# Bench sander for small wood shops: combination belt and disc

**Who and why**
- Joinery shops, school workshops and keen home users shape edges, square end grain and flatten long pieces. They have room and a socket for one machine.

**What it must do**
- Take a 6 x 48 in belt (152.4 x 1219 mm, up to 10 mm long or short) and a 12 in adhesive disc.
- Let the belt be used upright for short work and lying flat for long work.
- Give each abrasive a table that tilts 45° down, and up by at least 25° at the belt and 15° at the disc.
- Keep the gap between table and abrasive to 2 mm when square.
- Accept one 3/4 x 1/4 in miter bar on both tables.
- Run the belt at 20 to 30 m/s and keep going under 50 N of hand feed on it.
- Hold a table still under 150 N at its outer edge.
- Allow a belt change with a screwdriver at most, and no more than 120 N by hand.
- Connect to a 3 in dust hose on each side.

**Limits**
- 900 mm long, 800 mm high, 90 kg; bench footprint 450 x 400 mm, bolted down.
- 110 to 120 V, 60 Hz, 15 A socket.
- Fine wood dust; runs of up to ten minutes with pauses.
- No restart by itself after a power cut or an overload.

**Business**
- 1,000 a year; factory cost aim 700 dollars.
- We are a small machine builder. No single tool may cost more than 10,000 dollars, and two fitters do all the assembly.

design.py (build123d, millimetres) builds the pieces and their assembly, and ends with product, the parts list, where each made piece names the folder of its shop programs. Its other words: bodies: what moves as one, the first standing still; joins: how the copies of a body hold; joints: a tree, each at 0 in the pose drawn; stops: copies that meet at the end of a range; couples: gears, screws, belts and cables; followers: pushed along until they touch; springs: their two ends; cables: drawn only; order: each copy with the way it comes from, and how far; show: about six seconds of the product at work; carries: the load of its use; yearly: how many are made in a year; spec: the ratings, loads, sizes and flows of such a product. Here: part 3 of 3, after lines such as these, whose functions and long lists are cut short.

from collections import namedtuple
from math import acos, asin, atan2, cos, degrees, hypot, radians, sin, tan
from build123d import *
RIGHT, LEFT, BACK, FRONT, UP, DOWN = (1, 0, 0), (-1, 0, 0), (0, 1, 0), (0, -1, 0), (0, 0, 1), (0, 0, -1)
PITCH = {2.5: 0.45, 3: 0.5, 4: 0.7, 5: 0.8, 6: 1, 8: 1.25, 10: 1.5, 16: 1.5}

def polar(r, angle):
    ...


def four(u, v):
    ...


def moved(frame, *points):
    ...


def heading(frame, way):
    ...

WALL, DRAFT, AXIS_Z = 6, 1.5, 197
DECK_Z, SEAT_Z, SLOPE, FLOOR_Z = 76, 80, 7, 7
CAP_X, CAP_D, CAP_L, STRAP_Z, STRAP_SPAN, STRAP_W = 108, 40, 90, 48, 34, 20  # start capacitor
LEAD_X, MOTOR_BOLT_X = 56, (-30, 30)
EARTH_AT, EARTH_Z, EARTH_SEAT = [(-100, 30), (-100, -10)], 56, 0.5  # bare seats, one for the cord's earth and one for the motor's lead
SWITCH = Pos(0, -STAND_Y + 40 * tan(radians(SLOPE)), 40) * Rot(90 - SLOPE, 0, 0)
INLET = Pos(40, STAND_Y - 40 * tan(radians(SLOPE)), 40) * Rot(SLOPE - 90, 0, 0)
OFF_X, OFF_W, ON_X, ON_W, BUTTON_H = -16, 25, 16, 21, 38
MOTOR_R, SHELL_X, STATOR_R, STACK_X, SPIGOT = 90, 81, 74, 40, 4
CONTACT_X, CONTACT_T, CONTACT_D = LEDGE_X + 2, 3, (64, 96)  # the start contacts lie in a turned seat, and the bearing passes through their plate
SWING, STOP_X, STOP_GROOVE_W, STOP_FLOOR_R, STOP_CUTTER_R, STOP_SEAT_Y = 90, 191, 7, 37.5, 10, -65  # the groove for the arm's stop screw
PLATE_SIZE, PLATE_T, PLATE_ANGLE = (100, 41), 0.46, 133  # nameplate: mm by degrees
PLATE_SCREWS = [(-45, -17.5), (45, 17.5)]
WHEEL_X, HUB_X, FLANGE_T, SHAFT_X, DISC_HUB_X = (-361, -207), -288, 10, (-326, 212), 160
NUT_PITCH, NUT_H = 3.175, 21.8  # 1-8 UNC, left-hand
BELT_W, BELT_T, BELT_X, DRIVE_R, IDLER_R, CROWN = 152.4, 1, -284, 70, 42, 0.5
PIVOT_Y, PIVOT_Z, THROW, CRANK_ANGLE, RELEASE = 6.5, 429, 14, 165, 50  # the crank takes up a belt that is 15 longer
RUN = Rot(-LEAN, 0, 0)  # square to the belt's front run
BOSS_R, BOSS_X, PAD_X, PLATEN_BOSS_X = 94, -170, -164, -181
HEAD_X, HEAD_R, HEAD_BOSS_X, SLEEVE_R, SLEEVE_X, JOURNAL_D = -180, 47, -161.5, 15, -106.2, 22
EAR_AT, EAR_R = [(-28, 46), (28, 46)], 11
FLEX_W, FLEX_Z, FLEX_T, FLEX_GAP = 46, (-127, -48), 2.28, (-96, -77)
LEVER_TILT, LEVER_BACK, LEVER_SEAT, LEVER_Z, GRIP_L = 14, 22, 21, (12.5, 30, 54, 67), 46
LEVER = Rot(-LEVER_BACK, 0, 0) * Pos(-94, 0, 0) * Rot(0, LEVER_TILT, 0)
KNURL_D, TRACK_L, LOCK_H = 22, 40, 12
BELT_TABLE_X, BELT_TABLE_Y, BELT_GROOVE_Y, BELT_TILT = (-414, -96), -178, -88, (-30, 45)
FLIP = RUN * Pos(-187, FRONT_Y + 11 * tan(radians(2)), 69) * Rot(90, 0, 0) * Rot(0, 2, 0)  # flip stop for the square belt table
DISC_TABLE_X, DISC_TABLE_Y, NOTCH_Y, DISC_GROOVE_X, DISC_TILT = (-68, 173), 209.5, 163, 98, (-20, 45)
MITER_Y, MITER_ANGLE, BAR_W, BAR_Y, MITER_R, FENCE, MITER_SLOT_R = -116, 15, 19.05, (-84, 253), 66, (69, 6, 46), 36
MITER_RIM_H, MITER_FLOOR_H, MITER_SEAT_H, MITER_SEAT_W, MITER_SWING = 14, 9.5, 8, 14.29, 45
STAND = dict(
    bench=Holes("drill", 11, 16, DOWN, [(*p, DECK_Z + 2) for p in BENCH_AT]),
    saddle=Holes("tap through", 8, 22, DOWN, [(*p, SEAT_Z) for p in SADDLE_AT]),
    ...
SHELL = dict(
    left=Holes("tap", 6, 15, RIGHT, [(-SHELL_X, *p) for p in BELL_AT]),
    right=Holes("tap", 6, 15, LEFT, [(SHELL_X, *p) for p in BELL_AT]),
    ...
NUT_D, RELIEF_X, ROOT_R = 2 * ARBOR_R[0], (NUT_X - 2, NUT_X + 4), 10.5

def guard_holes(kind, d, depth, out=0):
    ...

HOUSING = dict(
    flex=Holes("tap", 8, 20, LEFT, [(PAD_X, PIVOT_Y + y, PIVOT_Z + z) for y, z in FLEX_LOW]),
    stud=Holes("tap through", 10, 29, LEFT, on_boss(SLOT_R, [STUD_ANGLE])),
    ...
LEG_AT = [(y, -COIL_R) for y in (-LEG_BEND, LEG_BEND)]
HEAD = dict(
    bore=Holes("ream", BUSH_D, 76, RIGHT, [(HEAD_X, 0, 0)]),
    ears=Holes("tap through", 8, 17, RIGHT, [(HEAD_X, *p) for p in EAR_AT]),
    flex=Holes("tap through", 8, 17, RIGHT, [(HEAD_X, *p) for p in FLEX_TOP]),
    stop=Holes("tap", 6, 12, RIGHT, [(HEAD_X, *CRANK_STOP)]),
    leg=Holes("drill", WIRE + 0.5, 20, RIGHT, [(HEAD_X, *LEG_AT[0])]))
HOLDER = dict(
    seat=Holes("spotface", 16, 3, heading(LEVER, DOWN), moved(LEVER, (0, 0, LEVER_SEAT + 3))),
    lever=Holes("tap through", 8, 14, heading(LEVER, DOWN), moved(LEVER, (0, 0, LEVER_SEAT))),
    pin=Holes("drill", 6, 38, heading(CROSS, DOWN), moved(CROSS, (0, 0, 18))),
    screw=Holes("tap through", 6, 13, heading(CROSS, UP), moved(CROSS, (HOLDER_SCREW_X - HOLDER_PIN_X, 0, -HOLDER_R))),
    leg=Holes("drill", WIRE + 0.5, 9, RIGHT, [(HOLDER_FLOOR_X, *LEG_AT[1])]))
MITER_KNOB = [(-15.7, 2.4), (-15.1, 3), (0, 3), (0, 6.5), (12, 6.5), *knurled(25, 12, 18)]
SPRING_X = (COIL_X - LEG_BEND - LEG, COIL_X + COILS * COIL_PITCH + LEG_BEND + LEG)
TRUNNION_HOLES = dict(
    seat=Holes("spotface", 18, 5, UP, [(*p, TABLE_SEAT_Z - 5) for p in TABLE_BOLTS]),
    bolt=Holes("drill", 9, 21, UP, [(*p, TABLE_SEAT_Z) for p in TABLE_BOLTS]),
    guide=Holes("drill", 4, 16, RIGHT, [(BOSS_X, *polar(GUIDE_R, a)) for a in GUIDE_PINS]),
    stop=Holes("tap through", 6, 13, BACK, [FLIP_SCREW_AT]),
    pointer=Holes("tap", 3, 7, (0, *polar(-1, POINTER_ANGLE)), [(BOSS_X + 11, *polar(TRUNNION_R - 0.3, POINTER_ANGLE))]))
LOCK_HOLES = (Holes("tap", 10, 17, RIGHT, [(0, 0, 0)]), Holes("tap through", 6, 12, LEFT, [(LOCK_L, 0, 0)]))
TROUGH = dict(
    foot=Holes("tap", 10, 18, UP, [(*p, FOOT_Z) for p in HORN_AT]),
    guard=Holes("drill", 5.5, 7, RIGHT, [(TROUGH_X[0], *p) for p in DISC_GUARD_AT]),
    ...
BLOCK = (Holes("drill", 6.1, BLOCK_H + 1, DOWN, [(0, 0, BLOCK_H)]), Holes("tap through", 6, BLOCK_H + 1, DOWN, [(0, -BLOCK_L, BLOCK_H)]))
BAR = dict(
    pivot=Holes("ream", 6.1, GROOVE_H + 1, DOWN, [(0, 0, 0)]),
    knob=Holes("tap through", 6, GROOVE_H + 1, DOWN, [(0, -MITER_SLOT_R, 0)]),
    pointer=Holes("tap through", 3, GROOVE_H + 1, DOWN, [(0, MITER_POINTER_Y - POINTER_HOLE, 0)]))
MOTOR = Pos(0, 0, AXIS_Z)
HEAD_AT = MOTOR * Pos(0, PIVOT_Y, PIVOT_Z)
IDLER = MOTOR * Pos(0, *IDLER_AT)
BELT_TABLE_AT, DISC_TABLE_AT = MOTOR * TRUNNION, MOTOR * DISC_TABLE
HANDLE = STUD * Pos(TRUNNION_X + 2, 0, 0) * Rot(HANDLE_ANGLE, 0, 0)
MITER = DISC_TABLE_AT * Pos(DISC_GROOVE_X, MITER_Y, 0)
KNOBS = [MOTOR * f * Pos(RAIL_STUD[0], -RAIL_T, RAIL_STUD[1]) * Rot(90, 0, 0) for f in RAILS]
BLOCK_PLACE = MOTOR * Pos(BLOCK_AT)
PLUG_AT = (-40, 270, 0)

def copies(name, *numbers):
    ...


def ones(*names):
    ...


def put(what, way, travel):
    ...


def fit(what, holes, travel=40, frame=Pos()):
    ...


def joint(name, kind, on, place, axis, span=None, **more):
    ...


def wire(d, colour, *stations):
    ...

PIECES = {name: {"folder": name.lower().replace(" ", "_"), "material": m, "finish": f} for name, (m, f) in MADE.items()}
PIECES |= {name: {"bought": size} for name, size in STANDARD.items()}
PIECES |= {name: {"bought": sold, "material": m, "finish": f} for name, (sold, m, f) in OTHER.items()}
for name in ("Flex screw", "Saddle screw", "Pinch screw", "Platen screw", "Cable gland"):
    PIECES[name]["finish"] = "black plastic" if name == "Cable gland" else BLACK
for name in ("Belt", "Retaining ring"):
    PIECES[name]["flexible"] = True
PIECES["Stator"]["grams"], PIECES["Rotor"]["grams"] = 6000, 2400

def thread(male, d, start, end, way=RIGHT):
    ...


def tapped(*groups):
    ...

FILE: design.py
for name, threads in {
        "Wheel nut": [thread(False, NUT_D, 0, NUT_H, UP)], "Motor shaft": [thread(True, NUT_D, SHAFT_X[0], RELIEF_X[0])],  # both left-hand
        "Lever grip": [thread(False, 8, 0, 16)],
        "Tension lever": [thread(True, 8, *LEVER_Z[:2]), thread(True, 8, LEVER_Z[2] + 2, LEVER_Z[3])], "Lever holder": tapped(HOLDER["lever"]),
        "Tracking screw": [thread(True, 8, 0, TRACK_L)], "Lock nut": [thread(False, 8, 0, LOCK_H)], "Tracking cover": tapped(HEAD["ears"]),
        "Belt housing": tapped(HOUSING["stud"], HOUSING["stop"]), "Trunnion": tapped(TRUNNION_HOLES["stop"]), "Stop block": tapped(BLOCK[1]),
        "Disc housing": tapped(TROUGH["stop"]), "Handle nut": tapped(*LOCK_HOLES), "Miter knob": [thread(True, 6, MITER_KNOB[0][0], 0)], "Miter bar": tapped(BAR["knob"])}.items():
    PIECES[name]["threads"] = threads

THREADLOCKED = {  # these go in with medium threadlocker
    "Stand": copies("Saddle screw", 1, 2, 3, 4), "Stator housing": copies("Motor screw", 1, 2) + copies("Bell screw", *range(1, 9)), "Right end bell": copies("Contact screw", 1, 2),
    "Disc": ["Disc set screw-1"], "Belt housing": ones("Flip screw", "Trunnion stud") + copies("Flex screw", 4, 5, 6),
    "Tracking cover": ["Crank stop screw-1"] + copies("Flex screw", 1, 2, 3), "Tension lever": ["Lever grip-1"], "Lever holder": ["Holder set screw-1"],
    "Disc housing": copies("Housing screw", 1, 2) + copies("Rail stud", 1, 2), "Disc guard": copies("Disc guard screw", 1, 2, 3, 4),
    "Belt table": copies("Table bolt", 1, 2, 3), "Disc table": copies("Slide screw", 1, 2, 3, 4)}
OUT, INSIDE = heading(SWITCH, UP), heading(SWITCH, DOWN)
TERMINALS = moved(SWITCH, *[(x, y, -44) for x, y in four(18, 10)])
CORD_END, CAP_END = moved(INLET, (0, 0, -30))[0], (CAP_X, -CAP_L / 2, DECK_Z - WALL - CAP_D / 2)
LEADS = [(LEAD_X + x, y) for x, y in four(1.3, 1.3)]
EARTH_ENDS = [(x + 5, y, EARTH_Z - 1.1) for x, y in EARTH_AT]
EARTH_STACK = ("Earth lock washer", "Earth terminal", "Earth screw")
CONTACTS = [(CONTACT_X - CONTACT_T, y, AXIS_Z - 42) for y in (0, 12)]

product = {
    "name": "Combination belt and disc sander",
    "yearly": 1000,
    "pieces": PIECES,
    "bodies": {
        "frame": ["Stand-1"],
        "motor": ones("Motor shaft", "Rotor", "Fan", "Centrifugal switch", "Wheel key", "Disc key", "Drive wheel", "Flange", "Wheel nut", "Disc", "Disc set screw", "Abrasive disc")
        + copies("Motor bearing inner ring", 1, 2),
        "arm": ones("Belt housing", "Pinch screw", "Arm stop screw", "Arm stop nut", "Dust spout", "Belt guard", "Platen", "Platen washer", "Small platen washer", "Platen screw",
                    "Belt", "Flex plate", "Belt scale", "Trunnion stud", "Clamp washer", "Wave washer", "Flip screw")
        + copies("Spout screw", 1, 2) + copies("Guard screw", 1, 2, 3, 4) + copies("Flex screw", 4, 5, 6) + copies("Guide pin", 3) + copies("Plate screw", 3, 4),
        "head": ones("Tracking cover", "Crank stop screw", "Tension spring") + copies("Crank bush", 1, 2) + copies("Flex screw", 1, 2, 3),
        **{f"{name.lower()} {n}": [f"{name}-{n}"] for name in ("Tracking screw", "Lock nut") for n in (1, 2)},
        "flip stop": ["Flip stop-1"],
        "tension": ones("Crank", "Lever holder", "Holder pin", "Holder set screw", "Tension lever", "Lever nut", "Lever grip", "Inboard bearing inner ring", "Outboard bearing inner ring", "Retaining ring"),
        "idler": ones("Idler wheel", "Inboard bearing outer ring", "Outboard bearing outer ring"),
        "belt table": ones("Trunnion", "Trunnion guide", "Belt table", "Pointer", "Pointer screw", "Stop nut") + ["Square stop screw-2"]
        + copies("Guide pin", 1, 2) + copies("Table washer", 1, 2, 3) + copies("Table bolt", 1, 2, 3),
        "lock": ones("Handle nut", "Lock handle", "Handle washer", "Handle bolt"),
        "disc table": ones("Disc table", "Disc scale") + copies("Table slide", 1, 2) + copies("Slide screw", 1, 2, 3, 4) + copies("Plate screw", 5, 6),
        "front knob": ["Star knob-1"], "rear knob": ["Star knob-2"],
        "square stop": ["Stop block-1", "Square stop screw-1", "Stop nut-3"],
        "miter": ["Miter bar-1", "Miter pointer-1", "Pointer screw-3", "Miter washer-1"],
        "fence": ones("Miter head", "Miter pivot", "Miter scale"),
        "miter knob": ["Miter knob-1"], "on": ["On button-1"], "off": ["Off button-1"]},
    "joins": [
        *[[a + "-1", b + "-1", "press"] for a, b in (
            ("Stator", "Stator housing"), ("Rotor", "Motor shaft"), ("Fan", "Motor shaft"), ("Centrifugal switch", "Motor shaft"), ("Holder pin", "Lever holder"), ("Holder pin", "Crank"),
            ("Block pin", "Disc housing"), ("Miter pivot", "Miter head"))],
        ["Guide pin-3", "Belt housing-1", "press"],
        *[[c, "Tracking cover-1", "press"] for c in copies("Crank bush", 1, 2)],
        *[[c, "Motor shaft-1", "press"] for c in copies("Motor bearing inner ring", 1, 2)],
        *[[f"{side} bearing outer ring-1", "Idler wheel-1", "press"] for side in ("Inboard", "Outboard")],
        *[[c, seat, "press"] for c in copies("Guide pin", 1, 2) for seat in ones("Trunnion", "Trunnion guide")],
        *[[c, "Disc housing-1", "press"] for c in copies("Rail pin", 1, 2, 3, 4)],
        ["Abrasive disc-1", "Disc-1", "glue"], ["Miter scale-1", "Miter head-1", "glue"], ["Capacitor pad-1", "Capacitor strap-1", "glue"],
        *[[c, f"{seat}-1", "glue"] for seat, screws in THREADLOCKED.items() for c in screws],
        ["Retaining ring-1", "Crank-1", "snap"], ["Grommet-1", "Stator housing-1", "snap"]],
    "joints": [  # knobs, nuts and screws turn as far as their work needs; turned on, they come off their threads
        joint("motor", "hinge", "frame", MOTOR, RIGHT),
        joint("arm", "hinge", "frame", MOTOR * Pos(-STOP_X, 0, 0), LEFT, (0, SWING), holds_by=["Belt housing-1", "Left end bell-1"]),  # the pinch screw is eased first
        joint("head", "hinge", "arm", HEAD_AT * Pos(PAD_X + FLEX_T / 2, 0, sum(FLEX_GAP) / 2), BACK, (-0.4, 0.4), flexes="Flex plate-1",
              after={"tension": 30, "tracking screw 1": -180, "tracking screw 2": 180}),
        # Either screw steers both ways; here the front one steers, after the rear one has backed off
        *[joint(f"tracking screw {n}", "screw", "head", HEAD_AT * Pos(PAD_X, *p), way, span, pitch=PITCH[8], after={f"lock nut {n}": 360, "tension": 30, **more},
                holds_by=[f"Lock nut-{n}", "Tracking cover-1"]) for n, p, way, span, more in zip((1, 2), EAR_AT, (LEFT, RIGHT), ((-180, 180), (0, 180)), ({"tracking screw 2": 180}, {}))],
        *[joint(f"lock nut {n}", "screw", f"tracking screw {n}", HEAD_AT * Pos(PAD_X, *p), RIGHT, (0, 360), pitch=PITCH[8]) for n, p in zip((1, 2), EAR_AT)],
        joint("flip stop", "hinge", "arm", MOTOR * FLIP, DOWN, (0, 90), holds_by=["Wave washer-1", "Flip stop-1"]),
        joint("tension", "hinge", "head", HEAD_AT * Pos(HEAD_BOSS_X, 0, 0), RIGHT, (0, RELEASE)),  # the belt stops it at 0; without one the spring turns it 40 further, to the stop screw
        joint("idler", "hinge", "tension", IDLER * Pos(BELT_X, 0, 0), RIGHT),
        joint("lock", "screw", "arm", HANDLE, RIGHT, (0, 90), pitch=PITCH[10]),
        joint("belt table", "hinge", "arm", BELT_TABLE_AT * Pos(BOSS_X, 0, 0), RIGHT, BELT_TILT, after={"lock": 90, "flip stop": 90}, holds_by=["Trunnion-1", "Belt housing-1"]),
        *[joint(name, "screw", "frame", f, UP, (0, 360), pitch=PITCH[10]) for name, f in zip(("front knob", "rear knob"), KNOBS)],
        joint("square stop", "hinge", "frame", BLOCK_PLACE, DOWN, (0, 180), holds_by="hand"),
        joint("disc table", "hinge", "frame", DISC_TABLE_AT, BACK, DISC_TILT, after={"front knob": 90, "rear knob": 90, "square stop": 90}, holds_by=["Rail-1", "Table slide-1"]),
        joint("miter", "slide", "disc table", MITER, BACK, (-280, 410), comes_out=True, holds_by="hand"),  # it comes out at either end
        joint("miter knob", "screw", "miter", MITER * Pos(0, -MITER_SLOT_R, 0), UP, (0, 360), pitch=PITCH[6]),
        joint("fence", "hinge", "miter", MITER, UP, (-MITER_SWING - MITER_ANGLE, MITER_SWING - MITER_ANGLE), after={"miter knob": 180}, holds_by=["Miter washer-1", "Miter head-1"]),
        joint("on", "slide", "frame", SWITCH * Pos(ON_X, 0, 0), DOWN, (0, 4)),
        joint("off", "slide", "frame", SWITCH * Pos(OFF_X, 0, 0), DOWN, (0, 4))],
    "stops": [{"joint": name, "at": at, "between": ones(a, b)} for name, ends, a, b in (
        ("arm", (0, SWING), "Arm stop screw", "Left end bell"), ("tension", (RELEASE,), "Crank", "Crank stop screw"), ("belt table", BELT_TILT, "Trunnion", "Trunnion stud"),
        ("disc table", DISC_TILT[:1], "Disc table", "Disc housing"), ("disc table", DISC_TILT[1:], "Disc table", "Tilt stop screw"),
        ("square stop", (0, 180), "Stop block", "Disc housing"), ("fence", (-MITER_SWING - MITER_ANGLE, MITER_SWING - MITER_ANGLE), "Miter head", "Miter knob"),
        ("on", (4,), "On button", "Switch"), ("off", (4,), "Off button", "Switch")) for at in ends]
    + [{"joint": "flip stop", "at": at, "between": ["Flip stop-1", "Guide pin-3"]} for at in (0, 90)],
    "followers": [{"joint": "head", "between": ["Tracking screw-1", "Belt housing-1"], "toward": -1}],
    "couples": [{"follows": "idler", "drive": "motor", "between": ["Idler wheel-1", "Drive wheel-1"], "belt": "Belt-1"}],
    "springs": [{"copy": "Tension spring-1", **{end: [body, moved(HEAD_AT, (x, *leg))[0]] for end, body, x, leg in zip(("from", "to"), ("head", "tension"), SPRING_X, LEG_AT)}}],
    "cables": [
        wire(8, "black", ((PLUG_AT[0] + 19, PLUG_AT[1], 12), RIGHT), (moved(INLET, (0, 0, 25))[0], heading(INLET, DOWN)), (CORD_END, FRONT)),
        wire(2.5, "black", (CORD_END, FRONT), (TERMINALS[3], OUT)),
        wire(2.5, "white", (CORD_END, FRONT), (TERMINALS[1], OUT)),
        wire(2.5, "green", (CORD_END, FRONT), (EARTH_ENDS[0], LEFT)),
        wire(2.5, "green", (EARTH_ENDS[1], RIGHT), ((-LEAD_X, 6, DECK_Z), UP), ((-LEAD_X, 6, AXIS_Z - MOTOR_R - 1.5), UP)),
        *[wire(2.5, colour, (start, way), ((*lead, DECK_Z), UP), ((*lead, AXIS_Z - 66), UP)) for colour, start, way, lead in zip(
            ("grey", "red", "blue"), (TERMINALS[0], TERMINALS[2], (CAP_X - 8, *CAP_END[1:])), (INSIDE, INSIDE, FRONT), LEADS)],
        wire(2.5, "blue", ((CAP_X + 8, *CAP_END[1:]), FRONT), ((*LEADS[3], DECK_Z), UP), ((*LEADS[3], AXIS_Z - 73), UP), ((76, 0, AXIS_Z - 65), RIGHT), (CONTACTS[0], RIGHT)),
        wire(2.5, "yellow", (CONTACTS[1], LEFT), ((72, 12, AXIS_Z - 54), LEFT))],
    "order": [
        {"put": ["Stand-1"]},
        {"group": "switch", "steps": [{"put": ones("Switch", "On button", "Off button")}]},
        put("@switch", OUT, 60), put("Switch cover-1", OUT, 30), put(copies("Switch screw", 1, 2), OUT, 30),
        fit("Cable gland-1", STAND["gland"]), put("Plug-1", UP, 30),
        {"group": "strap", "steps": [{"put": ["Capacitor strap-1"]}, put("Capacitor pad-1", UP, 30)]},
        put("Capacitor-1", DOWN, 80), put("@strap", DOWN, 60), put(copies("Strap screw", 1, 2), DOWN, 70), *[put(copies(name, 1, 2), DOWN, 70) for name in EARTH_STACK],
        put("Disc housing-1", UP, 60), put(copies("Housing screw", 1, 2), DOWN, 100),
        {"group": "motor", "steps": [
            {"put": ["Stator housing-1"]}, put("Stator-1", RIGHT, 160), put("Grommet-1", DOWN, 25), *[put(f"{name}-3", DOWN, 20) for name in EARTH_STACK],
            {"group": "rotor", "steps": [
                {"put": ["Motor shaft-1"]}, put("Rotor-1", RIGHT, 280), put("Centrifugal switch-1", RIGHT, 140), put("Fan-1", LEFT, 260),
                put(ones("Motor bearing inner ring", "Motor bearing outer ring"), LEFT, 160), put(["Motor bearing inner ring-2", "Motor bearing outer ring-2"], RIGHT, 100)]},
            put("@rotor", LEFT, 330), put("Left end bell-1", LEFT, 260), put(copies("Bell screw", 1, 2, 3, 4), LEFT, 50),
            {"group": "right bell", "steps": [
                {"put": ["Right end bell-1"]}, put("Preload washer-1", LEFT, 70), put("Contact plate-1", LEFT, 40), put(copies("Contact screw", 1, 2), LEFT, 40)]},
            put("@right bell", RIGHT, 140), put(copies("Bell screw", 5, 6, 7, 8), RIGHT, 50),
            put("Nameplate-1", (0, *polar(1, PLATE_ANGLE)), 20), *[fit(f"Plate screw-{k + 1}", SHELL[f"plate {x}"]) for k, (x, _) in enumerate(PLATE_SCREWS)],
            put("Saddle-1", DOWN, 40), put(copies("Motor screw", 1, 2), DOWN, 50),
            put(ones("Wheel key", "Disc key"), BACK, 20), put("Disc-1", RIGHT, 60), put("Disc set screw-1", BACK, 20), put("Abrasive disc-1", RIGHT, 20)]},
        put("@motor", UP, 200), put(copies("Saddle screw", 1, 2, 3, 4), UP, 40),  # tightened with a gauge between the disc and the holes of the rail pins
        put("Bottom plate-1", DOWN, 20), put(copies("Bottom screw", 1, 2, 3, 4), DOWN, 30),
        put("Disc guard-1", UP, 200), put(copies("Disc guard screw", 1, 2, 3, 4), LEFT, 20),
        {"group": "arm", "steps": [
            {"put": ["Belt housing-1"]}, fit("Dust spout-1", HOUSING["spout"]), fit(copies("Spout screw", 1, 2), HOUSING["spout"]), fit("Pinch screw-1", HOUSING["pinch"]),
            put("Belt scale-1", RIGHT, 20), put(copies("Plate screw", 3, 4) + ["Trunnion stud-1"], RIGHT, 40),
            {"group": "head", "steps": [
                {"put": ["Tracking cover-1"]}, put("Crank bush-1", LEFT, 20), put("Crank bush-2", RIGHT, 20), put("Crank stop screw-1", LEFT, 20),
                put("Crank-1", LEFT, 120), put("Tension spring-1", RIGHT, 80), put("Lever holder-1", RIGHT, 100),
                fit("Holder pin-1", HOLDER["pin"], 50),  # the holder is first turned to wind the spring by its preload
                fit("Holder set screw-1", HOLDER["screw"]), put("Flex plate-1", RIGHT, 10), put(copies("Flex screw", 1, 2, 3), RIGHT, 20)]},
            put("@head", RIGHT, 200), put(copies("Flex screw", 4, 5, 6), RIGHT, 20),
            *[step for n in (1, 2) for step in ({"group": f"tracking {n}", "steps": [{"put": [f"Tracking screw-{n}"]}, put(f"Lock nut-{n}", LEFT, 40)]}, put(f"@tracking {n}", RIGHT, 30))],
            {"group": "idler", "steps": [
                {"put": ["Idler wheel-1"]}, put(ones("Inboard bearing inner ring", "Inboard bearing outer ring"), RIGHT, 20),
                put(ones("Outboard bearing inner ring", "Outboard bearing outer ring"), LEFT, 70)]},
            put("@idler", LEFT, 180), put("Retaining ring-1", LEFT, 70),
            put("Platen-1", LEFT, 190), put("Platen washer-1", RIGHT, 10), put("Small platen washer-1", RIGHT, 10), put("Platen screw-1", RIGHT, 40)]},
        put("@arm", LEFT, 240), *[fit(c, HOUSING["stop"]) for c in ones("Arm stop screw", "Arm stop nut")], *[fit(c, HOUSING["flip"]) for c in ["Guide pin-3"] + ones("Flip stop", "Wave washer", "Flip screw")],
        put("Drive wheel-1", LEFT, 180), put("Flange-1", LEFT, 100), put("Wheel nut-1", LEFT, 90),
        {"group": "lever", "steps": [{"put": ["Tension lever-1"]}, put("Lever nut-1", heading(LEVER, DOWN), 20), put("Lever grip-1", heading(LEVER, UP), 20)]},
        put("@lever", heading(LEVER, UP), 20),

        put("Belt-1", LEFT, 180),  # with the lever pulled
        put("Belt guard-1", LEFT, 30), *[fit(f"Guard screw-{k + 1}", h) for k, h in enumerate(guard_holes("drill", 5, 0))],
        {"group": "belt table", "steps": [
            {"put": ["Trunnion-1"]}, put("Trunnion guide-1", LEFT, 20), put(copies("Guide pin", 1, 2), LEFT, 20),
            fit("Pointer-1", TRUNNION_HOLES["pointer"], 20, RUN), fit("Pointer screw-1", TRUNNION_HOLES["pointer"], 20, RUN), put("Belt table-1", heading(RUN, UP), 40),
            put(copies("Table washer", 1, 2, 3), heading(RUN, DOWN), 20), put(copies("Table bolt", 1, 2, 3), heading(RUN, DOWN), 40)]},
        {"put": ["@belt table"], "path": [[70, 0, 0], [0, -300, 0]]}, fit("Square stop screw-2", TRUNNION_HOLES["stop"], 30, RUN), fit("Stop nut-1", TRUNNION_HOLES["stop"], 20, RUN),
        put("Clamp washer-1", RIGHT, 20), put("Handle nut-1", RIGHT, 20), put("Lock handle-1", RIGHT, 40),
        put("Handle washer-1", RIGHT, 10), put("Handle bolt-1", RIGHT, 20),
        fit("Tilt stop screw-1", TROUGH["stop"], 20), fit("Stop nut-2", TROUGH["stop"], 20),
        {"group": "disc table", "steps": [
            {"put": ["Disc table-1"]}, put(copies("Table slide", 1, 2), DOWN, 20), put(copies("Slide screw", 1, 2, 3, 4), DOWN, 50),
            put("Disc scale-1", FRONT, 30), put(copies("Plate screw", 5, 6), FRONT, 30)]},
        put("@disc table", RIGHT, 120),
        *[step for n, way in ((1, FRONT), (2, BACK)) for step in (
            put(copies("Rail pin", 2 * n - 1, 2 * n) + [f"Rail stud-{n}"], way, 60), put(f"Rail-{n}", way, 50), put(f"Clamp washer-{n + 1}", way, 30))],
        put("Pointer-2", FRONT, 20), put("Pointer screw-2", FRONT, 20), put("Star knob-1", FRONT, 30), put("Star knob-2", BACK, 30),
        put("Stop block-1", FRONT, 30), put(ones("Block pin", "Square stop screw"), UP, 40), put("Stop nut-3", UP, 20),
        {"group": "miter", "steps": [
            {"put": ["Miter head-1"]}, put("Miter pivot-1", DOWN, 20), put("Miter scale-1", UP, 40), put("Miter bar-1", DOWN, 20),
            put(ones("Miter washer", "Miter pointer"), UP, 40), put(["Miter knob-1", "Pointer screw-3"], UP, 40)]},
        put("@miter", UP, 30)],
    "show": [
        {"move": {"on": 4}, "seconds": 0.4},
        {"move": {"motor": 1440, "miter": 90}, "seconds": 2.5, "steady": True},
        {"move": {"off": 4, "on": 0}, "seconds": 0.4},
        {"move": {"off": 0, "lock": 90, "flip stop": 90, "front knob": 90, "rear knob": 90, "square stop": 90}, "seconds": 0.7},
        {"move": {"belt table": 40, "disc table": 35}, "seconds": 1.2},
        {"move": {"arm": 90}, "seconds": 1.5}],
    "carries": [{"on": ["Belt table-1"], "newtons": 150}, {"on": ["Disc table-1"], "newtons": 150}],
    "spec": {"size": [826, None, 749], "grams": 70000, "volts": 110, "watts": 750},
}
